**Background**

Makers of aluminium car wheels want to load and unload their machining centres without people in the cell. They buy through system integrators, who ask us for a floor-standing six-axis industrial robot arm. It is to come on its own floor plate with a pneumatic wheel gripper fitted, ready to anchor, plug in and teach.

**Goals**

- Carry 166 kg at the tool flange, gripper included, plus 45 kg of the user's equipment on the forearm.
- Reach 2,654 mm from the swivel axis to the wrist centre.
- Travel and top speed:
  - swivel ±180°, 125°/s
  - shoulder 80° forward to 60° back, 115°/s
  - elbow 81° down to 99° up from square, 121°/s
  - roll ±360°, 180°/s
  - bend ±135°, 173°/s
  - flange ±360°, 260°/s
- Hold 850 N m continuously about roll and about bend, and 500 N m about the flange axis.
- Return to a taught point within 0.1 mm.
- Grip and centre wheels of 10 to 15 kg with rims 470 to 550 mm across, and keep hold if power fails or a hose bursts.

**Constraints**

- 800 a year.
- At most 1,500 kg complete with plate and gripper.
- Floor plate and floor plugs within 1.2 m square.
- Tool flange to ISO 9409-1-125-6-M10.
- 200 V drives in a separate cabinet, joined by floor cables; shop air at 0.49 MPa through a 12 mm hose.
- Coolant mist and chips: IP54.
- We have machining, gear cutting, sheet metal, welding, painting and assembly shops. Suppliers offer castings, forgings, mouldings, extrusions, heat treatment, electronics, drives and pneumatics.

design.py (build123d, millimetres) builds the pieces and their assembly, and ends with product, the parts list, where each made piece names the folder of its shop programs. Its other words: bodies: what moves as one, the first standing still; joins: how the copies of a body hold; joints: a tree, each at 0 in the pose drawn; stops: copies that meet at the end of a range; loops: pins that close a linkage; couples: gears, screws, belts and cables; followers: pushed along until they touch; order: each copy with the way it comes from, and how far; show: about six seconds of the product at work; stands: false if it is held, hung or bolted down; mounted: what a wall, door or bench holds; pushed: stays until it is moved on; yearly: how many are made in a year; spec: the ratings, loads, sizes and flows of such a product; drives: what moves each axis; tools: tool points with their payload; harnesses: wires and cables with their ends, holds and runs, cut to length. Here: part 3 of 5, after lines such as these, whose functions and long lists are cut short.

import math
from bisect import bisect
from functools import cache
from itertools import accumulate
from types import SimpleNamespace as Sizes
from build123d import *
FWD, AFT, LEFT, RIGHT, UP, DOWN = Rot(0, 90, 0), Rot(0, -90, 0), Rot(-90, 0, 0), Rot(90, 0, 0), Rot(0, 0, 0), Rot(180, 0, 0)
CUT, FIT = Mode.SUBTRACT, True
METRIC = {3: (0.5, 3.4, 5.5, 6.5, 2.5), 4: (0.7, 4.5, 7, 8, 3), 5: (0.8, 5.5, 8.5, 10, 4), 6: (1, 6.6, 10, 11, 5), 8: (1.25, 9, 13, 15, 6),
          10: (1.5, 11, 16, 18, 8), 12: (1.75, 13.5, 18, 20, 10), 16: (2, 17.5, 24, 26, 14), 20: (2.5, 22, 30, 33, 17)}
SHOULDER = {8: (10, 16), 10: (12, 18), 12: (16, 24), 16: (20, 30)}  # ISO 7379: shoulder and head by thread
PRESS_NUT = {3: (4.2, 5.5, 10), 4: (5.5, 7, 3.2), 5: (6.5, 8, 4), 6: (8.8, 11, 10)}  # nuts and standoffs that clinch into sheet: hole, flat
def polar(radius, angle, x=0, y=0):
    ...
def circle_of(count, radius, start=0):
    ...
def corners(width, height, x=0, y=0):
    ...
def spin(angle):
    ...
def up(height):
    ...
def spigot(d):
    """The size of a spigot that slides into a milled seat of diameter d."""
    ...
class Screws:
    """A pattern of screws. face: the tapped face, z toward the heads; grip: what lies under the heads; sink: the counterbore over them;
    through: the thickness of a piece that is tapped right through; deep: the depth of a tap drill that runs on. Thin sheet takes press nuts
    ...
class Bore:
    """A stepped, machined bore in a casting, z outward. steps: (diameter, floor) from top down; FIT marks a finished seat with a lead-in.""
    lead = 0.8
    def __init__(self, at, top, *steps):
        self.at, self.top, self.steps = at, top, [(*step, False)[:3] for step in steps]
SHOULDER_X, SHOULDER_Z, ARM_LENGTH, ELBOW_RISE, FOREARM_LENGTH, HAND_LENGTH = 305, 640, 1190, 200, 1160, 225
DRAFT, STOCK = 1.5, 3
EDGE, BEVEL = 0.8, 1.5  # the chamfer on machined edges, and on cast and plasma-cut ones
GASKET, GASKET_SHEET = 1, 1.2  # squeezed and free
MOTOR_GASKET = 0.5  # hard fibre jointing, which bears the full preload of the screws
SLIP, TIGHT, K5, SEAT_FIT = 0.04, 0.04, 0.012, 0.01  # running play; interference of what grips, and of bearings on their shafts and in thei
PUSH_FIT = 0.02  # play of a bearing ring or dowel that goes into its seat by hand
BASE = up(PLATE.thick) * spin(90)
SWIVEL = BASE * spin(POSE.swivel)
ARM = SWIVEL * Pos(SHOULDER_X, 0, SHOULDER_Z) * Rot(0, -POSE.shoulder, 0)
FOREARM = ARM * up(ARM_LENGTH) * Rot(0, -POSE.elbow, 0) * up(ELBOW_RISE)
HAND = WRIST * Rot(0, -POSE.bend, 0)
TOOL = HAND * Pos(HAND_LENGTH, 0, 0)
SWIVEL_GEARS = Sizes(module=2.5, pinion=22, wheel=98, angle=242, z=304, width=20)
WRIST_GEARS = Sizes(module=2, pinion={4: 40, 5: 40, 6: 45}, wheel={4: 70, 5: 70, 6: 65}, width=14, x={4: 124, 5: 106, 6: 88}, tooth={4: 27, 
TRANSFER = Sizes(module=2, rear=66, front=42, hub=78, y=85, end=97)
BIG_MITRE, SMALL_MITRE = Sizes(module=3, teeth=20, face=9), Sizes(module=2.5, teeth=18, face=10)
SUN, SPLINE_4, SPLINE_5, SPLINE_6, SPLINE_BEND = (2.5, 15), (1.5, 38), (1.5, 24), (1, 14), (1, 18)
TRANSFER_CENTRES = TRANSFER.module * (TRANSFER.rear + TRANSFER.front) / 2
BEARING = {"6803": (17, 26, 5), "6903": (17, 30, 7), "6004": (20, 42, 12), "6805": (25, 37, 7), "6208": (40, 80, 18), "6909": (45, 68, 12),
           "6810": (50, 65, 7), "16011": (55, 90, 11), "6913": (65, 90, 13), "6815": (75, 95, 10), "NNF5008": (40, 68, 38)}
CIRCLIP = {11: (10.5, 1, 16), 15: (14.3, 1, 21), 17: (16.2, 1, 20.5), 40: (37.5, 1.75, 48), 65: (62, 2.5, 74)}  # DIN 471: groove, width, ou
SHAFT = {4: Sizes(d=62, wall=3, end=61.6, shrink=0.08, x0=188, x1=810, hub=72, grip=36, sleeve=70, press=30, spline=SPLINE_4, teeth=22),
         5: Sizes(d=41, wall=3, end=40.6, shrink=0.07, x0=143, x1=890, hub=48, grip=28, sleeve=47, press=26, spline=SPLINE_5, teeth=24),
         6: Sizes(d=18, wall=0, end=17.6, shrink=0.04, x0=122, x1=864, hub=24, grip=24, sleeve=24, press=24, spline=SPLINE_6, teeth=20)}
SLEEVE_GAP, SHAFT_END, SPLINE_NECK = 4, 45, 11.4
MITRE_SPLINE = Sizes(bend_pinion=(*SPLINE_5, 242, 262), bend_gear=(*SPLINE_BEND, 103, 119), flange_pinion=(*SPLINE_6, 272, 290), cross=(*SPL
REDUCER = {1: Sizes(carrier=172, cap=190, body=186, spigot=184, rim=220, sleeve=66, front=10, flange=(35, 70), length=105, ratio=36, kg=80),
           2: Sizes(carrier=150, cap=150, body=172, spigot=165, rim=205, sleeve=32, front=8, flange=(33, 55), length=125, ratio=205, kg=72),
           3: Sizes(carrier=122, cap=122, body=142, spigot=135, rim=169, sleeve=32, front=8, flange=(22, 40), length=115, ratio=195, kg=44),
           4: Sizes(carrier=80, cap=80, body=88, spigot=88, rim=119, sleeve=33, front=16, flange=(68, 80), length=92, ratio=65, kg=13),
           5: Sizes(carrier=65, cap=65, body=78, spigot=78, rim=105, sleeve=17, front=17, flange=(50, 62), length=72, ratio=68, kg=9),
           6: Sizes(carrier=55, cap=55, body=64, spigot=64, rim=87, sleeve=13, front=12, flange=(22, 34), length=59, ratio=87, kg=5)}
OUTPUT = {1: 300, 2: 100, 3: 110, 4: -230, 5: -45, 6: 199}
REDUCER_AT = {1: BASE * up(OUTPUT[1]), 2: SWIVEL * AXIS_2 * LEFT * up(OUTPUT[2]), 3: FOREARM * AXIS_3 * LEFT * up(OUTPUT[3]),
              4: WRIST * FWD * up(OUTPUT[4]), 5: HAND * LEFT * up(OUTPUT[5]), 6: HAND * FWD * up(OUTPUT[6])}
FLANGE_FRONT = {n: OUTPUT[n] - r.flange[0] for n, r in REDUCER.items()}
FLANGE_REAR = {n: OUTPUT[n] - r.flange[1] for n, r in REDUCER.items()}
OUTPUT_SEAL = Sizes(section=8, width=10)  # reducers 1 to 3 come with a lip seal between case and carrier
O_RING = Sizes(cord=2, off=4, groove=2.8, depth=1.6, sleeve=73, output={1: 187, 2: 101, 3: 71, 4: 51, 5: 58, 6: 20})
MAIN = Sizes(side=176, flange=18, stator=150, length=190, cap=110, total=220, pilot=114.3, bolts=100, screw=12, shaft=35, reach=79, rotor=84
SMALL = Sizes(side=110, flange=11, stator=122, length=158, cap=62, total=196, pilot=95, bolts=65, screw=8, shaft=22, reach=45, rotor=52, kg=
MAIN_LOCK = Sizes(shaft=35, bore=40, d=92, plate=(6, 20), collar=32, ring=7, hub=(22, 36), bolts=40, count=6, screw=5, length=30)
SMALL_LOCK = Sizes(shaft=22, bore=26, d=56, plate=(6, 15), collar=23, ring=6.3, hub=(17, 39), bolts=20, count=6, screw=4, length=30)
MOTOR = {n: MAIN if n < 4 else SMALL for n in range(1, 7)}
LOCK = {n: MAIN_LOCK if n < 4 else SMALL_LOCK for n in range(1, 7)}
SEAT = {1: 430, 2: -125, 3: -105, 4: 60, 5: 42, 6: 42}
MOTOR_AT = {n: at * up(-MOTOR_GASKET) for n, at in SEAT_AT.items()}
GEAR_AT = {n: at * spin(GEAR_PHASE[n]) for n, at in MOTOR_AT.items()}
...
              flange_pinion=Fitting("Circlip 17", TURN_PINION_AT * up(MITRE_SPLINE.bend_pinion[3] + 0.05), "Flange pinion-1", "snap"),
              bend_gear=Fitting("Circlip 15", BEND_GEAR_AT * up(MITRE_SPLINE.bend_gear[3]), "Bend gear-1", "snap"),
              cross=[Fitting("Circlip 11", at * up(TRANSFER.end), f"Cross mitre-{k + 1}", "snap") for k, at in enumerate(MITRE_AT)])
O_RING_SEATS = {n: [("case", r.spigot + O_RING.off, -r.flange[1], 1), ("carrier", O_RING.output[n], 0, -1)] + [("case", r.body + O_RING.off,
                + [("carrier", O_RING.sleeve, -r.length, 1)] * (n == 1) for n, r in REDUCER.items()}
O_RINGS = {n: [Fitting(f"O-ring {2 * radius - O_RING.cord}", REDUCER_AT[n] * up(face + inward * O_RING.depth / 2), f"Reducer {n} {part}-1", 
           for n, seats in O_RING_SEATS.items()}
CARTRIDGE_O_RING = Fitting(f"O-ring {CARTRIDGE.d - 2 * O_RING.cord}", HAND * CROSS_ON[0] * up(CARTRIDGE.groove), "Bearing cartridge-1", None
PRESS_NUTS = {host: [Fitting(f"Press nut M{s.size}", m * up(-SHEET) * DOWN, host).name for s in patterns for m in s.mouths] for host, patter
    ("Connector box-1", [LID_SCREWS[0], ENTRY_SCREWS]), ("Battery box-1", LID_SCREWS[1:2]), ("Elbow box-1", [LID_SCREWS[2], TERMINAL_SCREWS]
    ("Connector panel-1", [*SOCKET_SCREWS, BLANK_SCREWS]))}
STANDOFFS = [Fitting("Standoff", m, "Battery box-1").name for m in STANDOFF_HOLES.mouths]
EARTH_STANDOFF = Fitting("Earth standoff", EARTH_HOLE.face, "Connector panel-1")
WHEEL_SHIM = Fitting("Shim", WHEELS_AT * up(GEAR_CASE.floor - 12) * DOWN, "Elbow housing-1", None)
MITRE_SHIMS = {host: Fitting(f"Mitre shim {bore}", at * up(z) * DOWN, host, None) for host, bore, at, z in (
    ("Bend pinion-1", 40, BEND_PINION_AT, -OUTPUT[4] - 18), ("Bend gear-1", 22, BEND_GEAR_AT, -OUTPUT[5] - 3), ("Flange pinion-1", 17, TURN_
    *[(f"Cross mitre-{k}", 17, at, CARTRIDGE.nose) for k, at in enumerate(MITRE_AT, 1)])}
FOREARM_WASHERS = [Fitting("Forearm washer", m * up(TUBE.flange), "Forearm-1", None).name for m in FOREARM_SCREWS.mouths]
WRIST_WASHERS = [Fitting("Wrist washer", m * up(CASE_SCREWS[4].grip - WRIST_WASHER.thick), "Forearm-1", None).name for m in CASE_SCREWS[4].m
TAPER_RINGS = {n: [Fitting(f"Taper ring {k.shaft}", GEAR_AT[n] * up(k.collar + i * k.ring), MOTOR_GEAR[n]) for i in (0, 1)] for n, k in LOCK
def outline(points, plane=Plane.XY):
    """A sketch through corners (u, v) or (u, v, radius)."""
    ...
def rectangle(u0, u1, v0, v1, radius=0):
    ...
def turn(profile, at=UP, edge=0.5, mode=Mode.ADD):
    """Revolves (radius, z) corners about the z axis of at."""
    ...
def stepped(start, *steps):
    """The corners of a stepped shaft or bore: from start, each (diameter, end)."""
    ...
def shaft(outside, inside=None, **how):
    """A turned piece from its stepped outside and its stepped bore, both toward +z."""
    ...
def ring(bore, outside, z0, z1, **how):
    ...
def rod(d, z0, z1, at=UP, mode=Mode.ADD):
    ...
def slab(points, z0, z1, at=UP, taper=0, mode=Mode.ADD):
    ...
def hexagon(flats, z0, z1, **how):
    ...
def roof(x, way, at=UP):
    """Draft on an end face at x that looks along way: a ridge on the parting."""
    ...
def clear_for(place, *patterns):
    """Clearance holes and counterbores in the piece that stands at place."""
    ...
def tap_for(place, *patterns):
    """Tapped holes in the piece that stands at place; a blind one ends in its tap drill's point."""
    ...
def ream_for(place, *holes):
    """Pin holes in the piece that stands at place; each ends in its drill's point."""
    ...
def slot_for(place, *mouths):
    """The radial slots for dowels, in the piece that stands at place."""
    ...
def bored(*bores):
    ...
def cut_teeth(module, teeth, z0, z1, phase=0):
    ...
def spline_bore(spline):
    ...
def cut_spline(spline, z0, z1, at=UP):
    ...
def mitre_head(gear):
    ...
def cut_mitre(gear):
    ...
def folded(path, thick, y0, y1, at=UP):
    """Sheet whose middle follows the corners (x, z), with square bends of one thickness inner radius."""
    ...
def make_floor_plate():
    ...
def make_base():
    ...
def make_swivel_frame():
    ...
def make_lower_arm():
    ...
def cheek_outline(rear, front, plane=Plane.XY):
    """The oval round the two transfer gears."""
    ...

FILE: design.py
@cache
def fork_skin():
    with BuildPart() as fork:
        extrude(cheek_outline(FORK.rear[1] + 3, FORK.front[1] + 3, Plane(LEFT)), FORK.rim + STOCK, taper=DRAFT)
        turn([(0, 0), (FORK.ring, 0), (FORK.ring - 2.5, STOCK - FLANGE_FRONT[5]), (0, STOCK - FLANGE_FRONT[5])], RIGHT * spin(180), 0)
        turn([(0, 40), (84, 41), (REDUCER[6].rim, 130), (REDUCER[6].rim, FLANGE_REAR[6] + 10), (0, FLANGE_REAR[6] + 10)], FWD, 0)
        roof(FLANGE_REAR[6] + 5.5, 1)
    return fork.part

@cache
def fork_cores():
    gap = [(FORK.wedge + 4, 4), (139, 139 - FORK.wedge), (162, 88), (150, 130), (-135, 130)]
    with BuildPart() as core:
        slab(gap + [(x, -z) for x, z in gap[::-1]], FORK.right, FORK.left, LEFT)
        turn([(0, 40), (67, 40), (67, 64), (74, 66), (72, 135), (0, 135)], RIGHT, 0)
        for on, (pocket, _) in zip(CROSS_ON, (FORK.rear, FORK.front)):
            turn([(0, FORK.floor + STOCK), (pocket - 2.5, FORK.floor + STOCK), (pocket - 4.5, 140), (0, 140)], on, 0)
        rod(42, 40, 80, LEFT)
        rod(44, -23, 80, CROSS_ON[1])
        rod(42, TRANSFER_CENTRES + 3, 145, FWD)
        turn([(0, 143), (60, 143), (60, 210), (0, 212)], FWD, 0)
    return core.part


def make_wrist_fork():
    with BuildPart() as fork:
        add(fork_skin())
        add(fork_cores(), mode=CUT)
        bored(*FORK_BORES.right, *FORK_BORES.left, *FORK_BORES.front)
        tap_for(HAND, CASE_SCREWS[5], CASE_SCREWS[6], COVER_SCREWS, *CARTRIDGE_SCREWS, *PLUGS.fork)
        ream_for(HAND, ZERO[5][1])
    return fork.part


# ================================================================ drive train
def make_centre_gear():
    g = SWIVEL_GEARS
    with BuildPart() as gear:
        shaft(stepped(-3, (146, 0), (g.module * (g.wheel + 2), g.width)), stepped(-3, (2 * REDUCER[1].sleeve + SLIP, 0), (100, 12), (210, g.width)))
        cut_teeth(g.module, g.wheel, 0, g.width)
        clear_for(CENTRE_GEAR_AT, CENTRE_GEAR_SCREWS)
    return gear.part


def lock_bore(lock, end):
    """The seat of the taper rings, then the motor shaft's own bore."""
    return stepped(lock.hub[0], (lock.bore, lock.collar + 2 * lock.ring), (lock.shaft, end))


def make_swivel_pinion():
    g, k, (z0, z1) = SWIVEL_GEARS, MAIN_LOCK, PINION_TEETH
    seat, _, width = BEARING["6913"]
    groove, clip, _ = CIRCLIP[seat]
    with BuildPart() as pinion:
        shaft(stepped(k.hub[0], (k.d, k.hub[1]), (70, PINION_BEARING), (seat + K5, PINION_BEARING + width), (groove, PINION_BEARING + width + clip + 0.15), (seat, PINION_BEARING + 20), (46, z0), (g.module * (g.pinion + 2), z1)),
              lock_bore(k, MAIN.reach + 2) + [(0, MAIN.reach + 2), (0, z1)])
        cut_teeth(g.module, g.pinion, z0, z1)
        clear_for(GEAR_AT[1], LOCK_SCREWS[1])
    return pinion.part


def make_input_gear():
    k, (module, teeth), (z0, z1) = MAIN_LOCK, SUN, SUN_TEETH
    with BuildPart() as gear:
        shaft(stepped(k.hub[0], (k.d, k.hub[1]), (62, 62), (SEAL_TRACK, INPUT_SEAL[1] + 2)) + [(SEAL_TRACK / 2 - 2, 96)] + stepped(96, (30, z0), (module * (teeth + 2), z1)),
              lock_bore(k, MAIN.reach + 2) + [(0, MAIN.reach + 2), (0, z1)])
        cut_teeth(module, teeth, z0, z1)
        clear_for(GEAR_AT[2], LOCK_SCREWS[2])
    return gear.part


def holding_plate(n):
    k = LOCK[n]
    with BuildPart() as plate:
        ring(k.shaft + 1, k.d, *k.plate)
        tap_for(GEAR_AT[n], LOCK_SCREWS[n])
    return plate.part


def make_main_holding_plate():
    return holding_plate(1)


def make_wrist_holding_plate():
    return holding_plate(4)


def lock_collar(k):
    with BuildPart() as collar:
        ring(k.shaft + 0.1, k.bore - 0.1, k.plate[1], k.collar, edge=0.3)
    return collar.part


def make_main_collar():
    return lock_collar(MAIN_LOCK)


def make_wrist_collar():
    return lock_collar(SMALL_LOCK)


def pinion_teeth(n):
    z0 = WRIST_GEARS.x[n] - 1 - SEAT[n] + MOTOR_GASKET
    return z0, z0 + WRIST_GEARS.width + 2


def wrist_pinion(n):
    g, k, (z0, z1) = WRIST_GEARS, SMALL_LOCK, pinion_teeth(n)
    with BuildPart() as pinion:
        shaft(stepped(k.hub[0], (62, z0), (g.module * (g.pinion[n] + 2), z1)), lock_bore(k, k.hub[1]) + stepped(k.hub[1], (50, z1)))
        cut_teeth(g.module, g.pinion[n], z0, z1)
        clear_for(GEAR_AT[n], LOCK_SCREWS[n])
    return pinion.part


def make_long_pinion():
    return wrist_pinion(5)


def make_short_pinion():
    return wrist_pinion(6)


def shaft_wheel(n, behind, hub, inside):
    """The wheel on the rear end of a drive shaft; each carries the bearing of the next one, and its hub ends in a lead-in for that one's seal."""
    g, s = WRIST_GEARS, SHAFT[n]
    end = s.x0 + s.grip
    with BuildPart() as wheel:
        shaft(behind + stepped(g.x[n], (g.module * (g.wheel[n] + 2), g.x[n] + g.width), *hub, (s.hub, end - 5)) + [(s.hub / 2 - 1.5, end)], stepped(*inside, (shrunk(n), end)))
        cut_teeth(g.module, g.wheel[n], g.x[n], g.x[n] + g.width)
    return wheel.part


def shrunk(n):
    return SHAFT[n].end - SHAFT[n].shrink


def make_roll_wheel():
    x = WRIST_GEARS.x[4]
    return shaft_wheel(4, [], [(80, FOREARM_SPIGOT), (75 + K5, FOREARM_SPIGOT + 10)], (x, (65 + PUSH_FIT, x + 7), (62, x + 16), (56, SHAFT[4].x0)))


def make_bend_wheel():
    x = WRIST_GEARS.x[5]
    return shaft_wheel(5, [], [(54, WRIST_GEARS.x[4]), (50 + K5, WRIST_GEARS.x[4] + 7)], (x, (37 + PUSH_FIT, x + 7), (35, x + 15), (30, SHAFT[5].x0)))


def make_flange_wheel():
    floor, x = GEAR_CASE.floor, WRIST_GEARS.x[5]
    return shaft_wheel(6, stepped(floor - 12, (20 + K5, floor), (26, WRIST_GEARS.x[6])), [(28, x), (25 + K5, x + 7)], (floor - 12, (12, SHAFT[6].x0)))


def shaft_ends(s):
    """The two ground ends of a drive shaft, each with its lead-in."""
    r = s.end / 2
    return [(r - 0.25, s.x0), (r, s.x0 + 2), (r, s.x0 + SHAFT_END)], [(r, s.x1 - SHAFT_END), (r, s.x1 - 2), (r - 0.25, s.x1)]


def drive_shaft(n):
    s = SHAFT[n]
    with BuildPart() as tube:
        rear, front = shaft_ends(s)
        shaft(rear + stepped(s.x0 + SHAFT_END, (s.d, s.x1 - SHAFT_END)) + front, s.wall and stepped(s.x0, (s.d - 2 * s.wall, s.x1)), edge=0)
    return tube.part


def make_roll_shaft():
    return drive_shaft(4)


def make_bend_shaft():
    return drive_shaft(5)


def make_flange_shaft():
    return drive_shaft(6)


def spline_sleeve(n):
    s = SHAFT[n]
    with BuildPart() as sleeve:
        shaft(stepped(-s.press, (s.sleeve, SLEEVE_GAP + s.teeth)), stepped(-s.press, (shrunk(n), 0), (spline_bore(s.spline), SLEEVE_GAP + s.teeth)))
        cut_spline(s.spline, 0, SLEEVE_GAP + s.teeth)
    return sleeve.part


def make_roll_sleeve():
    return spline_sleeve(4)


def make_bend_sleeve():
    return spline_sleeve(5)


def make_flange_sleeve():
    return spline_sleeve(6)


def spline_tip(spline):
    return spline[0] * (spline[1] + 2)


def clip_groove(d, z):
    return CIRCLIP[d][0], z + CIRCLIP[d][1] + 0.1


def mitre(gear, shank, spline, bore=()):
    """A mitre gear in one piece with its splined shank."""
    head = mitre_head(gear)
    with BuildPart() as part:
        shaft(head + stepped(head[-1][1], *shank), bore and stepped(head[0][1], *bore), edge=0.3)
        cut_mitre(gear)
        cut_teeth(*spline)
    return part.part


def make_bend_pinion():
    rear, (z0, z1) = -OUTPUT[4], MITRE_SPLINE.bend_pinion[2:]
    return mitre(BIG_MITRE, [(49, NECK.bearing), (45 + K5, NECK.bearing + 12), (44.5, rear - 18 - MITRE_SHIM[40].thick), (40 + K5, rear), clip_groove(40, rear), (40, rear + 5), (32, z0), (spline_tip(SPLINE_5), z1)],
                 MITRE_SPLINE.bend_pinion, [(30 - SEAT_FIT, CARTRIDGE.nose + 7), (23, z1 - 5), (26 - SEAT_FIT, z1)])


def make_bend_gear():
    z0, z1 = MITRE_SPLINE.bend_gear[2:]
    return mitre(BIG_MITRE, [(30, -OUTPUT[5] - 3 - MITRE_SHIM[22].thick), (BEND_PILOT, z0 - 8), (15, z0), (spline_tip(SPLINE_BEND), z1), clip_groove(15, z1), (15, z1 + 4)], MITRE_SPLINE.bend_gear)


def make_flange_pinion():
    clip, (z0, z1) = MITRE_SPLINE.bend_pinion[3], MITRE_SPLINE.flange_pinion[2:]
    return mitre(SMALL_MITRE, [MITRE_SHOULDER, (17 + K5, CARTRIDGE.nose + 7), (16.5, clip - 5), (17 + K5, clip), clip_groove(17, clip), (17, clip + 3),
                               (SPLINE_NECK, z0), (spline_tip(SPLINE_6), z1)], MITRE_SPLINE.flange_pinion)


def make_cross_mitre():
    z0, z1 = MITRE_SPLINE.cross[2:]
    return mitre(SMALL_MITRE, [MITRE_SHOULDER, (17 + K5, TRANSFER.hub + 2), (SPLINE_NECK, z0), (spline_tip(SPLINE_6), z1), clip_groove(11, z1), (11, z1 + 3)], MITRE_SPLINE.cross)


def transfer_gear(teeth, phase):
    g = TRANSFER
    with BuildPart() as gear:
        shaft(stepped(g.hub, (21, g.y), (g.module * (teeth + 2), g.end)), stepped(g.hub, (17 + SLIP, g.y), (spline_bore(SPLINE_6), g.end)), edge=0.3)
        cut_teeth(g.module, teeth, g.y, g.end)
        cut_spline(SPLINE_6, g.y, g.end, spin(phase))
    return gear.part


def make_transfer_wheel():
    return transfer_gear(TRANSFER.rear, -TRANSFER_PHASE)


def make_transfer_pinion():
    return transfer_gear(TRANSFER.front, 0)


def make_bearing_cartridge():
    c = CARTRIDGE
    with BuildPart() as cartridge:
        shaft(stepped(c.nose, (c.d - PUSH_FIT, FORK.floor), (c.flange, TRANSFER.hub)), stepped(c.nose, (30 - SEAT_FIT, c.nose + 7), (26, TRANSFER.hub - 7), (30 - SEAT_FIT, TRANSFER.hub)))
        ring(c.d - 2 * O_RING.depth, c.flange, c.groove - O_RING.groove / 2, c.groove + O_RING.groove / 2, edge=0, mode=CUT)
        clear_for(HAND * CROSS_ON[0], CARTRIDGE_SCREWS[0])
    return cartridge.part


def make_cable_sleeve():
    s, rear = SLEEVE, -REDUCER[1].length
    low, high = s.ends
    with BuildPart() as sleeve:
        shaft([(s.d / 2 - 2, low), *stepped(low + 6, (s.d, rear - 6), (s.flange, rear), (s.d, high - 6)), (s.d / 2 - 2, high)], stepped(low, (s.bore, high)))
        for end in (up(low) * DOWN, up(high)):
            rod(BUSH_BEAD.d + BUSH_BEAD.play, *BUSH_BEAD.groove, end, CUT)
        clear_for(REDUCER_AT[1], SLEEVE_SCREWS)
    return sleeve.part


def make_sleeve_bush():
    """It keeps the wires off the steel at each end of the cable sleeve."""
    b = BUSH_BEAD
    nose, catch = b.groove[0], b.groove[1] - b.play
    with BuildPart() as bush:
        shaft([(SLEEVE.bore / 2 - 0.5, nose), *stepped(catch - b.land, (b.d, catch), (SLEEVE.bore + 0.1, 0), (SLEEVE.d - 4, 6))],
              [(SLEEVE.bush / 2 + 3, nose), *stepped(-10, (SLEEVE.bush, 0)), (SLEEVE.bush / 2 + 3, 6)])
    return bush.part


def make_balancer_pin():
    b = BALANCER
    with BuildPart() as pin:
        shaft(stepped(b.inner - 30, (40 - 0.02, b.inner + BEARING["NNF5008"][2]), (50 - SLIP, b.face), (94, b.face + 8), (44, b.face + 12)), edge=1)
        clear_for(PIVOT_AT[0], PIN_SCREWS[0])
        tap_for(PIVOT_AT[0], NIPPLES[0])
        rod(GREASE_WAY.d, -GREASE_WAY.depth, 0, GREASE_WAY.at, CUT)
    return pin.part


# ================================================================ wrist covers, flange and stops
def make_roll_housing():
    r = REDUCER[4]
    face, front = -r.flange[0], -5
    with BuildPart() as housing:
        turn([(120, face), (120, face + 18), (104, face + 18), (102, face + 42 - EDGE), (102 - EDGE, face + 42), (99, face + 42), (96, front - EDGE), (96 - EDGE, front),
              *stepped(front, (180, front - 10), (2 * r.body, face))], edge=EDGE)
        tap_for(REDUCER_AT[4], CASE_SCREWS[4])
        ream_for(REDUCER_AT[4], ZERO[4][0])
    return housing.part


def make_bend_cover():
    r = REDUCER[5]
    face = -r.flange[1]
    with BuildPart() as cover:
        turn([(0, face - 38), (81, face - 38), (86, face - 33), (87, face - 12), (r.rim, face - 12), (r.rim, face), *stepped(face, (2 * r.spigot, face - 31)), (0, face - 31)], edge=1)
        clear_for(REDUCER_AT[5], CASE_SCREWS[5])
        tap_for(REDUCER_AT[5], *PLUGS.bend_cover)
    return cover.part


def make_nose_ring():
    r = REDUCER[6]
    face = -r.flange[0]
    with BuildPart() as nose:
        shaft(stepped(face, (2 * r.rim, CASE_SCREWS[6].grip - r.flange[1]), (147, -3)), stepped(face, (2 * r.body, -11), (130, -3)))
        clear_for(REDUCER_AT[6], CASE_SCREWS[6])
        ream_for(REDUCER_AT[6], ZERO[6][0])
    return nose.part


def make_tool_flange():
    f, face = ISO_FLANGE, HAND_LENGTH - OUTPUT[6]
    with BuildPart() as flange:
        shaft(stepped(-2, (120, face - f.thick), (f.d, face)), stepped(-2, (2 * REDUCER[6].cap, 0), (30, 12)) + [(0, 12), (0, face - 6), *stepped(face - 6, (f.pilot, face))])
        clear_for(REDUCER_AT[6], CARRIER_SCREWS[6])
        tap_for(REDUCER_AT[6], TOOL_SCREWS)
        ream_for(REDUCER_AT[6], *FLANGE_PINS)
        slot_for(REDUCER_AT[6], *DOWELS[6].slots)
    return flange.part


def make_gear_cover():
    with BuildPart() as cover:
        extrude(cheek_outline(FORK.rear[1], FORK.front[1]), FORK.cover)
        clear_for(GEAR_COVER_AT, COVER_SCREWS)
        tap_for(GEAR_COVER_AT, *PLUGS.gear_cover)
    return cover.part


def make_cover_gasket():
    with BuildPart() as gasket:
        extrude(cheek_outline(FORK.rear[1], FORK.front[1]), GASKET_SHEET)
        extrude(cheek_outline(FORK.rear[0], FORK.front[0]), GASKET_SHEET, mode=CUT)
        clear_for(COVER_SCREWS.face, COVER_SCREWS)
    return gasket.part


def motor_outline(m):
    half, cut = m.side / 2, m.side / 2 - 0.75 * m.screw
    return [(half, cut), (cut, half), (-cut, half), (-half, cut), (-half, -cut), (-cut, -half), (cut, -half), (half, -cut)]


def motor_gasket(n):
    with BuildPart() as gasket:
        slab(motor_outline(MOTOR[n]), 0, MOTOR_GASKET)
        rod(MOTOR[n].pilot + 1, 0, MOTOR_GASKET, mode=CUT)
        clear_for(MOTOR_SCREWS[n].face, MOTOR_SCREWS[n])
    return gasket.part


def make_main_gasket():
    return motor_gasket(1)


def make_wrist_gasket():
    return motor_gasket(4)


def make_stop_post():
    """Its shank takes the blow in a bored socket; the screw only keeps it there."""
    s, top = POST_SCREWS[0], STOP.depth + STOP.length
    with BuildPart() as post:
        shaft(stepped(0, (STOP.shank - SLIP, STOP.depth + 0.5), (STOP.d, top)), stepped(0, (s.hole, s.grip), (s.counterbore, top)), edge=1)
    return post.part


def make_stop_dog():
    s = DOG_SCREW
    with BuildPart() as dog:
        shaft(stepped(1 - DOG.depth, (DOG.spigot - SLIP, 0), (DOG.d, DOG.length)), stepped(1 - DOG.depth, (s.hole, s.grip - DOG.depth), (s.counterbore, DOG.length)), edge=1)
    return dog.part


def make_slider_pin():
    with BuildPart() as pin:
        shaft(stepped(2, (STOP.d, SLIDER.top)), edge=1)
    return pin.part


def make_stop_slider():
    """The dog carries it to either end of its slot, so that the swivel stops 3 degrees past half a turn each way."""
    s = SLIDER
    track = Edge.make_three_point_arc(*[polar(s.radius, side * (s.pins + s.travel)) for side in (-1, 0, 1)])
    half = [(s.dog - 32, 36, 20), (*polar(s.radius - 30, 26), 14), (*polar(s.radius + 30, 26), 14), (*polar(s.radius + 34, 8), 150)]
    with BuildPart() as slider:
        slab(half + [(x, -y, radius) for x, y, radius in half[::-1]], 0, s.height)
        with BuildSketch():
            SlotArc(track, s.slot)
            with Locations((s.dog, 0)):
                Circle(STOP.d / 2 + 0.1)
        extrude(amount=s.height, mode=CUT)
    return slider.part


# ================================================================ boxes and brackets
def box_path(b):
    x, top = b.length / 2 - SHEET / 2, b.depth - 1.5 * SHEET
    return [(-x + BOX_LIP, top), (-x, top), (-x, SHEET / 2), (x, SHEET / 2), (x, top), (x - BOX_LIP, top)]


def lid_path(b):
    y = b.width / 2 - SHEET / 2
    return [(-y, 0), (-y, b.depth - SHEET / 2), (y, b.depth - SHEET / 2), (y, 0)]


def box_body(b, glands, *taps):
    k, half = BOXES.index(b), b.width / 2 - SHEET - 0.5
    with BuildPart() as box:
        folded(box_path(b), SHEET, -half, half)
        for y in (-half, half):
            slab(corners(b.length, 2 * SHEET, 0, y), b.depth - 4 * SHEET, b.depth, mode=CUT)
        clear_for(b.at, BOX_SCREWS[k])
        tap_for(b.at, LID_SCREWS[k], *taps)
        for at in glands:
            rod(GLAND.thread + 0.5, -SHEET, 0, b.at.inverse() * at, CUT)
    return box.part


def box_lid(b):
    with BuildPart() as lid:
        folded(lid_path(b), SHEET, -b.length / 2, b.length / 2, spin(90))
        clear_for(b.at, LID_SCREWS[BOXES.index(b)])
    return lid.part


def make_connector_box():
    with BuildPart() as box:
        add(box_body(CONNECTOR_BOX, GLAND_AT[:1], ENTRY_SCREWS))
        slab([(x, y, 8) for x, y in corners(*ENTRY.window)], -SHEET, 0, CONNECTOR_BOX.at.inverse() * ENTRY.at, mode=CUT)
        clear_for(CONNECTOR_BOX.at, BAR_SCREWS)
    return box.part


def make_connector_panel():
    own = CONNECTOR_BOX.at.inverse()
    with BuildPart() as panel:
        add(box_lid(CONNECTOR_BOX))
        for at in SOCKET_AT:
            slab([(x, y, 3) for x, y in corners(*SOCKET.window)], -SHEET, 0, own * at, mode=CUT)
        slab([(x, y, 3) for x, y in corners(*BLANK.window)], -SHEET, 0, own * BLANK.at, mode=CUT)
        tap_for(CONNECTOR_BOX.at, *SOCKET_SCREWS, BLANK_SCREWS, EARTH_HOLE)
        rod(20.5, -SHEET, 0, own * AIR_INLET_AT, CUT)
    return panel.part


def make_blanking_plate():
    with BuildPart() as plate:
        slab([(x, y, 4) for x, y in corners(BLANK.width, BLANK.height)], 0, SHEET)
        clear_for(BLANK.at, BLANK_SCREWS)
    return plate.part


def make_battery_box():
    return box_body(SIDE_BOX, GLAND_AT[1:2], STANDOFF_HOLES)


def make_battery_lid():
    return box_lid(SIDE_BOX)


def make_elbow_box():
    return box_body(ELBOW_BOX, GLAND_AT[2:], TERMINAL_SCREWS)


def make_elbow_lid():
    with BuildPart() as lid:
        add(box_lid(ELBOW_BOX))
        tap_for(ELBOW_BOX.at, SKIRT_SCREWS)
    return lid.part


def make_battery_board():
    with BuildPart() as board:
        slab(corners(BOARD.length, BOARD.width), 0, BOARD.thick)
        with Locations(*BOARD.holes):
            Hole(1.6)
        with Locations(*BOARD.cells), Locations(*BOARD.pegs):
            Hole(1.3)
    return board.part


def make_niche_cover():
    with BuildPart() as cover:
        slab([(x, y, 6) for x, y in corners(NICHE.width - 22, NICHE.height - 14)], 0, SHEET)
        clear_for(NICHE_COVER_AT, NICHE_SCREWS)
    return cover.part


def make_cable_mast():
    """It holds the harness over the middle of the swivel axis."""
    foot = MAST_PAD[0].position
    with BuildPart() as mast:
        folded(MAST_PATH, BRACKET_SHEET, -300, 50, spin(-90))
        slab([(foot.X - 50, 330), (foot.X - 50, 380), (-300, 470, 100), (-296, 720, 100), (-280, 880, 20), (-205, 880, 40), (45, 775, 12), (45, 700, 12), (-200, 700, 50),
              (foot.X + 50, 380), (foot.X + 50, 330)], -120, 0, RIGHT, mode=Mode.INTERSECT)
        rod(18, -2 * MAST_Y, 0, Pos(-262, 0, 835) * RIGHT, CUT)
        clear_for(SWIVEL, MAST_SCREWS)
        tap_for(SWIVEL, CLAMP_SCREWS["centre"], CLAMP_SCREWS["mast"], UNION_SCREWS)
    return mast.part


def make_cable_post():
    foot = POST_PAD[0].position
    with BuildPart() as post:
        folded(POST_PATH, BRACKET_SHEET, foot.X - 52, foot.X + 42, spin(-90))
        clear_for(SWIVEL, POST_BRACKET_SCREWS)
        tap_for(SWIVEL, CLAMP_SCREWS["post"])
    return post.part


def make_cable_shelf():
    with BuildPart() as shelf:
        folded(SHELF_PATH, BRACKET_SHEET, -195, 145, spin(-90))
        slab(rectangle(-200, 60, 110, 136), 40, 160, mode=CUT)
        slab([(150, 160), (150, 260), (20, 260)], 40, 60, mode=CUT)
        clear_for(FOREARM, SHELF_SCREWS)
        tap_for(FOREARM, CLAMP_SCREWS["shelf in"], CLAMP_SCREWS["shelf out"])
    return shelf.part


def make_valve_plate():
    with BuildPart() as plate:
        slab(rectangle(-115, 215, -60, 60, 8), 0, BRACKET_SHEET)
        clear_for(VALVE_PLATE_AT, VALVE_PLATE_SCREWS)
        tap_for(VALVE_PLATE_AT, VALVE_SCREWS, REGULATOR_SCREWS)
    return plate.part


def collar_outline():
    c, edge = COLLAR, COLLAR.screws - 14
    return [(-c.half, c.gap), (c.half, c.gap), (c.half, c.ear), (edge, c.ear, 7), (edge, c.back, 6), (-edge, c.back, 6), (-edge, c.ear, 7), (-c.half, c.ear)]


def make_support_collar():
    """One half of the split collar that two screws draw shut on the forearm."""
    with BuildPart() as collar:
        slab(collar_outline(), -COLLAR.width / 2, COLLAR.width / 2, Location(Plane.YZ))
        rod(TUBE.d, -COLLAR.width, COLLAR.width, FWD, CUT)
        clear_for(COLLAR_AT[0], COLLAR_SCREWS[0])
        tap_for(COLLAR_AT[0], COLLAR_SCREWS[1], SUPPORT_SCREWS)
    return collar.part

def make_support_plate():
    with BuildPart() as plate:
        slab(rectangle(-22, 68, SUPPORT.clamps[1] - 22, SUPPORT.clamps[0] + 22, 8), 0, BRACKET_SHEET)
        clear_for(SUPPORT_PLATE_AT, SUPPORT_SCREWS)
        tap_for(SUPPORT_PLATE_AT, CLAMP_SCREWS["tube high"], CLAMP_SCREWS["tube low"])
    return plate.part


def make_hose_support():
    s = SUPPORT
    with BuildPart() as support:
        with BuildLine() as path:
            FilletPolyline((0, s.bottom), (0, s.top), (-s.length, s.top), radius=s.radius)
        with BuildSketch(Plane((0, s.bottom, 0), z_dir=(0, 1, 0))):
            Circle(s.d / 2)
            Circle(s.d / 2 - s.wall, mode=CUT)
        sweep(path=path.line)
    return support.part


# ================================================================ gripper
def make_tool_adapter():
    f, rim = ISO_FLANGE, ADAPTER_RIM
    with BuildPart() as adapter:
        shaft([*stepped(-5, (f.pilot - SLIP, 0)), (rim.d / 2 - rim.bevel, 0), *stepped(rim.bevel, (rim.d, rim.thick), (160, GRIP.adapter))], stepped(-5, (40, GRIP.adapter)), edge=1)
        clear_for(TOOL * FWD, TOOL_SCREWS)
        tap_for(TOOL * FWD, BACK_PLATE_SCREWS)
        ream_for(TOOL * FWD, *ADAPTER_PINS)
    return adapter.part


def make_back_plate():
    with BuildPart() as plate:
        slab([(x, y, 8) for x, y in ((85, -105), (85, 105), (-50, 105), (-100, 55), (-100, -55), (-50, -105))], 0, GRIP.plate)
        clear_for(BACK_PLATE_AT, BACK_PLATE_SCREWS)
        ream_for(BACK_PLATE_AT, BACK_PLATE_PIN)
        slot_for(BACK_PLATE_AT, BACK_PLATE_SLOT)
    return plate.part


def beam_outline():
    g, (a, b) = GRIP, GRIP.rails
    side = [(g.adapter + g.plate, 95), (a - 30, 95, 20), (a - 30, g.beam_half, 8), (a + 30, g.beam_half, 8), (a + 30, 130, 30), (b - 30, 130, 30), (b - 30, g.beam_half, 8), (b + 30, g.beam_half, 8)]
    return outline(side + [(p[0], -p[1], *p[2:]) for p in side[::-1]])


def make_gripper_beam():
    g = GRIP
    with BuildPart() as beam:
        extrude(beam_outline().moved(up(g.beam_top)), -g.plate)
        chamfer(beam.edges().filter_by(Plane.XY), EDGE)
        for x0, x1 in RAIL_SEATS:
            slab(rectangle(x0, x1, -g.beam_half, g.beam_half), g.seat, g.beam_top, mode=CUT)
        bored(LEVER_SEAT)
        with Locations(*BEAM_HOLES):
            Hole(4.5)
        tap_for(GRIPPER, *RAIL_SCREWS, LEVER_PIN)
    return beam.part


def make_gusset():
    with BuildPart() as gusset:
        slab([(0, 10), (10, 0), (62, 0), (62, 12), (12, 90), (0, 90)], -GRIP.gusset / 2, GRIP.gusset / 2)
    return gusset.part


def make_jaw():
    """The left jaw and, turned over, the right one."""
    with BuildPart() as jaw:
        slab(JAW, -GRIP.jaw / 2, GRIP.jaw / 2)
        for x, y, d in JAW_HOLES:
            with Locations((x, y)):
                Hole(d / 2)
        slab([(x, y, 8) for x, y in corners(46, 46, 424, 268)], -GRIP.jaw, GRIP.jaw, mode=CUT)
        clear_for(JAW_AT[0], *CARRIAGE_SCREWS[:2], CYLINDER_SCREWS)
        tap_for(JAW_AT[0], ROLLER_PINS[0], JAW_PINS[0])
        tap_for(JAW_AT[1], JAW_PINS[1])
    return jaw.part


def make_roller():
    r, waist, h = ROLLER.d / 2, ROLLER.waist / 2, ROLLER.height
    with BuildPart() as roller:
        turn([(r - 3, 0), (r, 3), (r, 11), (waist, 23), (waist, h - 23), (r, h - 11), (r, h - 3), (r - 3, h), *stepped(h, (26, 39.7), (ROLLER.bore, 0))])
    return roller.part


def make_rod_bracket():
    b = ROD_BRACKET
    with BuildPart() as bracket:
        slab(rectangle(-b.width / 2, b.width / 2, -b.depth, 0), 0, GRIP.lift + b.over)
        slab(rectangle(-b.pocket / 2, b.pocket / 2, -2 * b.depth, -b.wall, 7), b.floor, GRIP.lift + b.over, mode=CUT)
        rod(b.hole, 0, b.wall, up(GRIP.lift) * RIGHT, CUT)
        tap_for(ROD_BRACKET_AT, BRACKET_SCREWS)
    return bracket.part


def make_centring_lever():
    with BuildPart() as lever:
        with BuildSketch():
            SlotCenterToCenter(2 * LEVER.half, 30)
        extrude(amount=-LEVER.thick)
        Hole(6)
        tap_for(LEVER_AT, LEVER_END_PINS)
    return lever.part


def make_lever_bush():
    with BuildPart() as bush:
        ring(LEVER.bush, 28, LEVER.seat, -LEVER.thick - LEVER.drop - SLIP)
    return bush.part


def make_centring_link():
    with BuildPart() as link:
        with BuildSketch():
            SlotCenterPoint((LINK_RUN.length / 2, 0), (0, 0), 28)
        extrude(amount=LEVER.link)
        with Locations((0, 0), (LINK_RUN.length, 0)):
            Hole(5)
    return link.part


# ================================================================ bought units
def reducer_bearings(r):
    """Radial depth of a reducer's two main bearings, and where each begins and ends."""
    span = r.length - r.front
    lip, width = round(span / 8), round(span / 6)
    return (8 if r.carrier > 100 else 4), [(-r.front - lip - width, -r.front - lip), (-r.length + lip, -r.length + lip + width)]


def main_bearing_places(n):
    return [REDUCER_AT[n] * up(z) for z, _ in reducer_bearings(REDUCER[n])[1]]


def o_ring_grooves(n, part):
    for _, radius, face, inward in (seat for seat in O_RING_SEATS[n] if seat[0] == part):
        ring(2 * radius - O_RING.groove, 2 * radius + O_RING.groove, *sorted((face, face + inward * O_RING.depth)), edge=0, mode=CUT)


def make_reducer_case(n):
    r = REDUCER[n]
    depth, ((a0, _), (_, b1)) = reducer_bearings(r)
    bore = 2 * r.carrier + depth
    with BuildPart() as case:
        shaft(stepped(-r.length, (spigot(2 * r.spigot), -r.flange[1]), (2 * r.rim, -r.flange[0]), (spigot(2 * r.body), -r.front)),
              stepped(-r.length, (bore, b1), (2 * r.carrier - depth, a0), (bore, -r.front)))
        if n in OUTPUT_SEALS:
            rod(2 * (r.carrier + OUTPUT_SEAL.section), -r.front - OUTPUT_SEAL.width, -r.front, mode=CUT)
        o_ring_grooves(n, "case")
        clear_for(REDUCER_AT[n], CASE_SCREWS[n])
        if n == 4:
            ream_for(REDUCER_AT[n], *DOWELS["forearm"].tight)
    return case.part


def make_reducer_bearing(n):
    r = REDUCER[n]
    depth, ((z0, z1), _) = reducer_bearings(r)
    with BuildPart() as bearing:
        ring(2 * (r.carrier - depth), 2 * r.carrier + depth, 0, z1 - z0)
    return bearing.part


def make_reducer_seal(n):
    r = REDUCER[n]
    return make_lip_seal(2 * r.carrier, 2 * (r.carrier + OUTPUT_SEAL.section), OUTPUT_SEAL.width)


def make_reducer_carrier(n):
    r = REDUCER[n]
    depth, ((_, a1), (b0, _)) = reducer_bearings(r)
    middle, bore = -r.length / 2, 2 * r.sleeve + SLIP
    with BuildPart() as carrier:
        shaft(stepped(-r.length, (2 * r.carrier, b0 - SLIP), (2 * (r.carrier - depth) - SLIP, a1 + SLIP), (2 * r.carrier, -8), (spigot(2 * r.cap), 0)),
              stepped(-r.length, (bore, middle - 4 - SLIP), (bore + 6, middle + 4 + SLIP), (bore, 0)))
        o_ring_grooves(n, "carrier")
        if n == 5:
            ring(60, 68 - SLIP, 0, 3)
            clear_for(REDUCER_AT[n], CARRIER_SCREWS[n])
        else:
            tap_for(REDUCER_AT[n], CARRIER_SCREWS[n], *[WEB_SCREWS, SLEEVE_SCREWS] * (n == 1))
        if n in DOWELS:
            ream_for(REDUCER_AT[n], *DOWELS[n].tight)
    return carrier.part


def make_reducer_input(n):
    r, own = REDUCER[n], REDUCER_AT[n].inverse()
    middle = -r.length / 2
    rear, front, bore = {1: (2 - r.length, 4, 100), 4: (-r.length, -2, 50), 5: (-74, 3, spline_bore(SPLINE_BEND)), 6: (-56, 6, spline_bore(SPLINE_6))}.get(n, (4 - r.length, -4, spline_bore(SUN)))
    with BuildPart() as sleeve:
        shaft(stepped(rear, (2 * r.sleeve, middle - 4), (2 * r.sleeve + 6, middle + 4), (2 * r.sleeve, front)), stepped(rear, (bore, front)))
        if n == 1:
            tap_for(REDUCER_AT[n], CENTRE_GEAR_SCREWS)
        elif n == 4:
            shaft(stepped(rear - 22, (spline_tip(SPLINE_4), rear - 2), (53, rear)), stepped(rear - 22, (bore, rear + 1)))
            cut_teeth(*SPLINE_4, rear - 22, rear - 2)
            bored(Bore(UP, front, (58, -24, FIT)))
        elif n > 4:
            gear, (module, teeth, z0, z1), pilot = (BEND_GEAR_AT, MITRE_SPLINE.bend_gear, BEND_PILOT) if n == 5 else (MITRE_AT[2], MITRE_SPLINE.cross, 17)
            rod(pilot + SLIP, 0, z0, own * gear, CUT)
            cut_spline((module, teeth), z0, z1, own * gear)
        else:
            cut_spline(SUN, INPUT_SEAL[1], SUN_TEETH[1] + 2, own * GEAR_AT[n])
            rod(bore + 2, front - 10, front)
    return sleeve.part


def make_o_ring(bore):
    with BuildPart() as seal:
        Torus((bore + O_RING.cord) / 2, O_RING.cord / 2)
    return seal.part


def motor_sockets(m):
    """The mouths of the power and the encoder socket, z outward."""
    if m is MAIN:
        return Pos(m.side / 2 + 8, -24, 20 - m.length) * FWD, Pos(m.cap / 2 + 14, 0, 16 - m.total) * FWD
    return Pos(-33, 33, -m.length - 16) * DOWN, Pos(0, 0, -m.total - 12) * DOWN


def motor_bearing(m):
    """Outside diameter and width of the rotor's bearings, and where each begins."""
    width = round(m.shaft / 2)
    return 2 * m.shaft, width, (-2 - width, -m.stator)


def make_motor_stator(n):
    m = MOTOR[n]
    half, notch = m.side / 2 - 2, m.bolts / math.sqrt(2) - m.screw - 1
    seat, width, (front, rear) = motor_bearing(m)
    quarter = [(half, notch - 4, 3), (notch + 6, notch, 4), (notch, notch + 6, 4), (notch - 4, half, 3)]
    with BuildPart() as stator:
        slab(motor_outline(m), -m.flange, 0)
        slab([(*polar(y, 90 * k + 90, *polar(x, 90 * k)), r) for k in range(4) for x, y, r in quarter], -m.stator, -m.flange)
        slab([(*polar(y, 90 * k + 90, *polar(x, 90 * k)), 6) for k in range(4) for x, y in ((half - 2, 0.3 * half), (0.3 * half, half - 2))], -m.length, -m.stator)
        for k in range(4):
            for y in (-0.3 * half, 0, 0.3 * half):
                slab(rectangle(half - 2.5, half + 1, y - 3, y + 3), 14 - m.stator, -m.flange - 14, spin(90 * k), mode=CUT)
        ring(m.shaft + 1, m.pilot - SLIP, 0, 5)
        rod(34 if m is MAIN else 20, -52 if m is SMALL else -14, 0, motor_sockets(m)[0])
        shaft(stepped(-m.length, (m.shaft + 1, 5 - m.length), (m.rotor + 20, rear - 3), (m.shaft + 8, rear), (seat, rear + width), (m.rotor + 1, front), (seat, -2), (m.shaft + 1, 5)), edge=0, mode=CUT)
        clear_for(MOTOR_AT[n], MOTOR_SCREWS[n])
    return stator.part


def make_motor_rotor(m):
    _, width, (front, rear) = motor_bearing(m)
    with BuildPart() as rotor:
        shaft(stepped(-m.length - 22, (10, -m.length), (m.shaft - SLIP, rear + width + SLIP), (m.shaft + 6, rear + width + 6), (m.rotor, front - 6), (m.shaft + 6, front - SLIP),
                      (m.shaft - SLIP, 0), (m.shaft - 0.01, m.reach)))
    return rotor.part


def make_motor_bearing(m):
    seat, width, _ = motor_bearing(m)
    with BuildPart() as bearing:
        ring(m.shaft, seat, 0, width)
    return bearing.part


def make_motor_brake(m):
    with BuildPart() as brake:
        ring(m.shaft + 0.4, m.rotor + 20, 5 - m.length, -m.stator - 3)
    return brake.part


def make_encoder(m):
    with BuildPart() as encoder:
        ring(10.1, 48, -m.length - 24, -m.length)
    return encoder.part


def make_encoder_cover(m):
    with BuildPart() as cover:
        turn([(0, -m.total), (m.cap / 2 - 2, -m.total, 8), (m.cap / 2, -m.length), (0, -m.length)], edge=0)
        rod(14, -18, 0, motor_sockets(m)[1])
        rod(m.cap - 12, 4 - m.total, -m.length, mode=CUT)
    return cover.part


def make_taper_ring(k):
    with BuildPart() as pair:
        ring(k.shaft - TIGHT, k.bore + TIGHT, 0, k.ring, edge=0.3)
    return pair.part


def make_bearing_ring(name, outer):
    bore, outside, width = BEARING[name]
    land, row = (bore + share * (outside - bore) for share in (0.32, 0.7))
    play = SLIP * outer
    track = stepped(0, (land + play, width / 4 - play), (row + play, 0.75 * width + play), (land + play, width))
    with BuildPart() as race:
        ring(bore, outside, 0, width, edge=0.3)
        shaft(track, edge=0, mode=CUT if outer else Mode.INTERSECT)
    return race.part


def make_lip_seal(bore, outside, width):
    r0, r1 = bore / 2, outside / 2 + TIGHT
    with BuildPart() as seal:
        turn([(r1, 0), (r1, width), (r0 + 1, width), (r0, 1.5), (r0 - 0.3, 0.5), (r0 + 2.5, 0.5), (r0 + 2.5, width - 2), (r1 - 2, width - 2), (r1 - 2, 0)], edge=0.3)
    return seal.part


def make_circlip(d):
    groove, width, outside = CIRCLIP[d]
    with BuildPart() as clip:
        ring(groove, outside, 0, width, edge=0)
        slab(rectangle(0, outside, -1, 1), 0, width, mode=CUT)
    return clip.part


def balancer_eye():
    ring(BEARING["NNF5008"][1] - SEAT_FIT, 90, -18, 18, at=FWD)


def make_balancer_cylinder():
    b = BALANCER
    with BuildPart() as cylinder:
        shaft(stepped(36, (34, b.tube[0]), (b.d, b.tube[1])), [(0, 36), (0, b.tube[0] + 20), *stepped(b.tube[0] + 20, (b.d - 20, b.tube[1] - 50), (b.rod + SLIP, b.tube[1]))], edge=1)
        balancer_eye()
    return cylinder.part


def make_balancer_rod():
    b, g = BALANCER, GAS_PORT
    with BuildPart() as ram:
        shaft(stepped(36, (34, 60), (b.rod, b.rod_length - 30), (b.d - 20 - SLIP, b.rod_length)))
        balancer_eye()
        rod(g.way, g.from_eye - g.way, b.rod_length, mode=CUT)
        bored(Bore(GAS_PORT_ON, 3, (g.head + 2, 0), (g.thread, -g.depth), (g.way - 1, 2 - b.rod / 2)))
        for x, y in circle_of(4, g.vents):  # the gas fills both sides of the piston, and pushes on the rod's area
            rod(g.way, b.rod_length - 30, b.rod_length, Pos(x, y), CUT)
    return ram.part


def make_gas_valve():
    with BuildPart() as valve:
        ring(2, GAS_PORT.thread, 0, GAS_PORT.valve)
        hexagon(5, GAS_PORT.valve - 4, GAS_PORT.valve, mode=CUT)
    return valve.part


def make_gas_plug():
    with BuildPart() as plug:
        shaft(stepped(-GAS_PORT.plug, (GAS_PORT.thread, 0), (GAS_PORT.head, 3)))
        hexagon(5, -2, 3, mode=CUT)
    return plug.part


def make_stop_buffer():
    with BuildPart() as buffer:
        ring(STOP.d - 1, STOP.sleeve, 0, STOP.length, edge=1)  # stretched over a stop post
    return buffer.part


def make_clamp(c):
    with BuildPart() as clamp:
        slab([(x, y, 5) for x, y in corners(c.screws + 14, c.width)], 0, c.height / 2 - 0.5 if c is TUBE_CLAMP else c.height)
        rod(c.bore - TIGHT, -c.width, c.width, up(c.height / 2) * LEFT, CUT)
        with GridLocations(c.screws, 0, 2, 1):
            Hole(3.3)
    return clamp.part


def make_cable_entry():
    with BuildPart() as entry:
        slab([(x, y, 6) for x, y in corners(ENTRY.length, ENTRY.width)], 0, ENTRY.thick)
        Hole((TRUNK_CLAMP.bore - TIGHT) / 2)
        clear_for(ENTRY.at, ENTRY_SCREWS)
    return entry.part


def make_earth_bar():
    with BuildPart() as bar:
        slab(corners(EARTH_BAR.length, EARTH_BAR.width), 0, EARTH_BAR.height)
        clear_for(EARTH_BAR_AT, BAR_SCREWS)
    return bar.part


def make_panel_socket():
    s = SOCKET
    half, rim = s.width / 2, s.height + 6.05
    latch = [(half, 5), (half + 1.3, 5), (half + 1.3, rim + 3), (half + 0.6, rim + 3), (half - 0.5, rim + 0.4), (half - 0.5, rim), (half + 0.1, rim), (half + 0.1, 8), (half, 8)]
    with BuildPart() as socket:
        slab([(x, y, 4) for x, y in corners(s.width, s.length)], 0, 5)
        slab([(x, y, 4) for x, y in corners(s.width, 73)], 5, s.height)
        slab([(x, y, 3) for x, y in corners(s.window[0] - 2, s.window[1] - 2)], -8, 0)
        slab(corners(30.1, 56.1), s.height - 8, s.height, mode=CUT)
        for angle in (0, 180):
            slab(latch, -12, 12, spin(angle) * RIGHT)  # the locking lever's two hooks
        clear_for(SOCKET_AT[0], SOCKET_SCREWS[0])
    return socket.part


def make_floor_plug():
    s = SOCKET
    with BuildPart() as plug:
        slab([(x, y, 6) for x, y in corners(s.width - 3, 70)], s.height, s.height + s.hood)
        fillet(plug.faces().sort_by(Axis.Z)[-1].edges(), 4)
        slab([(x, y, 4) for x, y in corners(s.width, 73)], s.height, s.height + 6)
        slab(corners(30, 56), s.height - 7, s.height)
        slab([(x, y, 3) for x, y in corners(18, 34, 0, 8)], s.height + s.hood - 3, s.height + s.hood, mode=CUT)
        hexagon(28, -30, 0, at=HOOD_GLAND)
    return plug.part


def make_gland():
    with BuildPart() as gland:
        turn([(0, -10), (GLAND.thread / 2, -10), (GLAND.thread / 2, 0), (7, 0), (7, 20), (5, 26), (0, 26)])
        hexagon(GLAND.flats, 0, 5)
        hexagon(GLAND.flats, 9, 19)
        rod(GLAND.bore, -10, 26, mode=CUT)
    return gland.part


def make_air_inlet():
    with BuildPart() as fitting:
        shaft(stepped(-20, (20, 0), (18, 22)))
        hexagon(24, 0, 6)
        Hole(2.5)
    return fitting.part


def make_union_body():
    u = AIR_UNION
    with BuildPart() as body:
        slab([(x, y, 4) for x, y in corners(u.screws + 12, 30)], 0, u.foot)
        slab(corners(u.d, 30), u.foot, u.axis + u.d / 2)
        rod(20, 15, u.ends[1], UNION_AXIS)
        shaft(stepped(-15, (12, -8), (18, 4), (5, u.ends[1])), at=UNION_AXIS, edge=0, mode=CUT)
        clear_for(u.at, UNION_SCREWS)
    return body.part


def make_union_spindle():
    with BuildPart() as spindle:
        shaft(stepped(AIR_UNION.ends[0], (20, -16), (12 - SLIP, SLIP - 8), (18 - SLIP, 4 - SLIP)), stepped(AIR_UNION.ends[0], (5, 4 - SLIP)))
    return spindle.part


def make_nut(thread, flats, height):
    with BuildPart() as nut:
        hexagon(flats, 0, height)
        Hole(thread / 2)
    return nut.part


def make_press_nut(size):
    hole, flats, height = PRESS_NUT[size]
    with BuildPart() as nut:
        rod(hole + TIGHT, 0.5 - SHEET, 0)  # its shank is knurled and undercut
        hexagon(flats, 0, height)
        Hole(size / 2)
    return nut.part


def make_terminal_block():
    with BuildPart() as block:
        slab(corners(30, 62), 0, 7.5)
        slab(corners(30, 40), 7.5, 26)
        clear_for(TERMINALS_AT, TERMINAL_SCREWS)
    return block.part


def make_valve():
    with BuildPart() as valve:
        slab([(x, y, 3) for x, y in corners(140, 76)], 0, 10)
        slab(corners(108, 76), 10, 36)
        for y in (-20, 20):
            slab([(x, v, 3) for x, v in corners(84, 32, 0, y)], 36, 72)
            for x in (-1, 1):
                rod(26, 42 * x, 54 * x, Pos(0, y, 56) * FWD)
        clear_for(VALVE_AT, VALVE_SCREWS)
    return valve.part


def make_regulator():
    with BuildPart() as regulator:
        slab([(x, y, 4) for x, y in corners(50, 106)], 0, 10)
        rod(46, 10, 80)
        slab([(x, y, 6) for x, y in corners(56, 56)], 80, 126)
        turn([(0, 126), (22, 126), (19, 172, 4), (0, 172)], edge=0)
        rod(42, 28, 50, up(103) * RIGHT)
        clear_for(REGULATOR_AT, REGULATOR_SCREWS)
    return regulator.part


def make_guide_rail():
    with BuildPart() as rail:
        slab([(10, 0), (10, 7), (7.5, 9.5), (10, 12), (10, 17.5), (-10, 17.5), (-10, 12), (-7.5, 9.5), (-10, 7), (-10, 0)], -GRIP.rail / 2, GRIP.rail / 2, RIGHT)
        clear_for(RAIL_AT[0], RAIL_SCREWS[0])
    return rail.part


def make_guide_carriage():
    half = [(10.03, 17.55), (10.03, 11.98), (7.55, 9.5), (10.03, 7.02), (10.03, 4.6), (22, 4.6), (22, 18), (31.5, 18), (31.5, 30)]
    with BuildPart() as carriage:
        slab(half + [(-x, z) for x, z in half[::-1]], -38, 38, RIGHT)
        tap_for(CARRIAGE_AT[0], CARRIAGE_SCREWS[0])
    return carriage.part


def make_air_cylinder():
    c = CYLINDER
    square = [(x, y, 10) for x, y in corners(c.side, c.side)]
    with BuildPart() as cylinder:
        rod(c.bore + 6, -c.half, c.half)
        slab(square, -c.half, 36 - c.half)
        slab(square, c.half - 40, c.half)
        slab(rectangle(-c.side / 2 - 6, c.side / 2 + 6, -GRIP.lift, c.side / 2 + 4, 4), -40, 16)  # centre mounting block, clamped on the tie rods by the cylinder's maker
        rod(55, c.half, c.half + 26)
        for x, y in corners(c.ties, c.ties):
            rod(10, -c.half, c.half, Pos(x, y))
            hexagon(16, c.half, c.half + 8, at=Pos(x, y))
        shaft(stepped(c.piston[0] - 2 * GRIP.travel, (c.bore, c.piston[1] + 2 * GRIP.opening), (c.rod + SLIP, c.half + 26)), edge=0, mode=CUT)
        hexagon(17, 0, 16, at=CYLINDER_AT.inverse() * PORT_AT[0])
        rod(c.port, -CHECK_VALVE.thread - 3, 0, CYLINDER_AT.inverse() * PORT_AT[1], CUT)
        tap_for(CYLINDER_AT, CYLINDER_SCREWS, CLAMP_SCREWS["cylinder"])
    return cylinder.part


def make_piston_rod():
    c, shoulder = CYLINDER, CYLINDER.y + GRIP.bracket
    with BuildPart() as piston:
        shaft(stepped(c.piston[0], (c.bore - SLIP, c.piston[1]), (c.rod, shoulder), (20, shoulder + 40)))
    return piston.part


def make_check_valve():
    with BuildPart() as valve:
        rod(CYLINDER.port, -CHECK_VALVE.thread, 0)
        hexagon(CHECK_VALVE.flats, 0, 16)
        shaft(stepped(16, (20, 24), (13, CHECK_VALVE.height)))
    return valve.part


def make_washer(w):
    with BuildPart() as washer:
        ring(w.bore, w.d, 0, w.thick, edge=0)
    return washer.part


def make_dowel():
    with BuildPart() as dowel:
        shaft(stepped(0, (DOWEL.d, DOWEL.length)), edge=1)
    return dowel.part

@cache
def make_screw(piece):
    """Any of the fasteners in Screws.patterns, by its piece's name."""
    s = next(p for p in Screws.patterns if p.piece == piece)
    _, _, head, _, key = METRIC[s.size]
    r, top = s.size / 2, s.size
    tip = [(0, -s.length), (r - 0.5, -s.length), (r, 0.5 - s.length)]
    with BuildPart() as screw:
        if s.kind == "Button screw":
            top, key = 0.55 * s.size, 0.6 * s.size
            turn(tip + [(r, 0), (1.9 * r, 0), (1.9 * r, 0.4), (1.7 * r, 1.1), (0.8 * r, top), (0, top)], edge=0)
        elif s.kind == "Shoulder screw":
            shoulder, head = SHOULDER[s.size]
            top = 0.9 * s.size
            turn(tip + [(r, -s.grip), *stepped(-s.grip, (shoulder - SLIP, 0), (head, top)), (0, top)], edge=0)
        elif s.kind in ("Grease plug", "Jack screw"):
            turn(tip + [(r, 0), (0, 0)], edge=0)
            hexagon(r, -0.8 * r, 0, mode=CUT)
        elif s.kind == "Grease nipple":
            turn(tip + [(r, 0), (3.5, 0), (3.5, 5), (2.3, 7), (3.25, 9), (2, 11), (0, 11)], edge=0)
            hexagon(11, 0, 4)
        else:
            turn(tip + [(r, 0), (head / 2, 0), (head / 2, 0.9 * top), (head / 2 - 0.09 * top, top), (0, top)], edge=0)
        if not s.kind.startswith(("Grease", "Jack")):
            hexagon(key, 0.45 * top, top, mode=CUT)
    return screw.part


def screws(piece):
    return [mouth * up(p.grip) * make_screw(piece) for p in Screws.patterns if p.piece == piece for mouth in p.mouths]


def fitted(piece, part):
    return [f.at * part for f in Fitting.fitted if f.piece == piece]


def at_each(places, part):
    return [at * part for at in places]


if __name__ == "__main__":
    main_motors, wrist_motors = ([MOTOR_AT[n] for n in axes] for axes in ((1, 2, 3), (4, 5, 6)))
    main_gears, wrist_gears = ([GEAR_AT[n] for n in axes] for axes in ((1, 2, 3), (4, 5, 6)))
    assembly = Compound(children=[
        BASE * make_floor_plate(),  # Floor plate-1
        BASE * make_base(),  # Base-1
        *at_each([m * up(FOOT.seat) for m in BASE_BOLTS.mouths], make_washer(HARD_WASHER)),  # Hard washer
        *at_each([*[m * up(SHEET) for m in BAR_SCREWS.mouths], EARTH_SCREW.face], make_washer(LOCK_WASHER)),  # Earth lock washer
        SLIDER_AT * make_stop_slider(),  # Stop slider-1
        SLIDER_AT * Pos(SLIDER.dog, 0) * make_slider_pin(),  # Slider pin-1
        SWIVEL * make_swivel_frame(),  # Swivel frame-1
        SWIVEL * DOG_ON * make_stop_dog(),  # Stop dog-1
        REDUCER_AT[1] * make_cable_sleeve(),  # Cable sleeve-1
        *at_each([REDUCER_AT[1] * up(z) * side for z, side in zip(SLEEVE.ends, (DOWN, UP))], make_sleeve_bush()),  # Sleeve bush
        CENTRE_GEAR_AT * make_centre_gear(),  # Centre gear-1
        ARM * make_lower_arm(),  # Lower arm-1
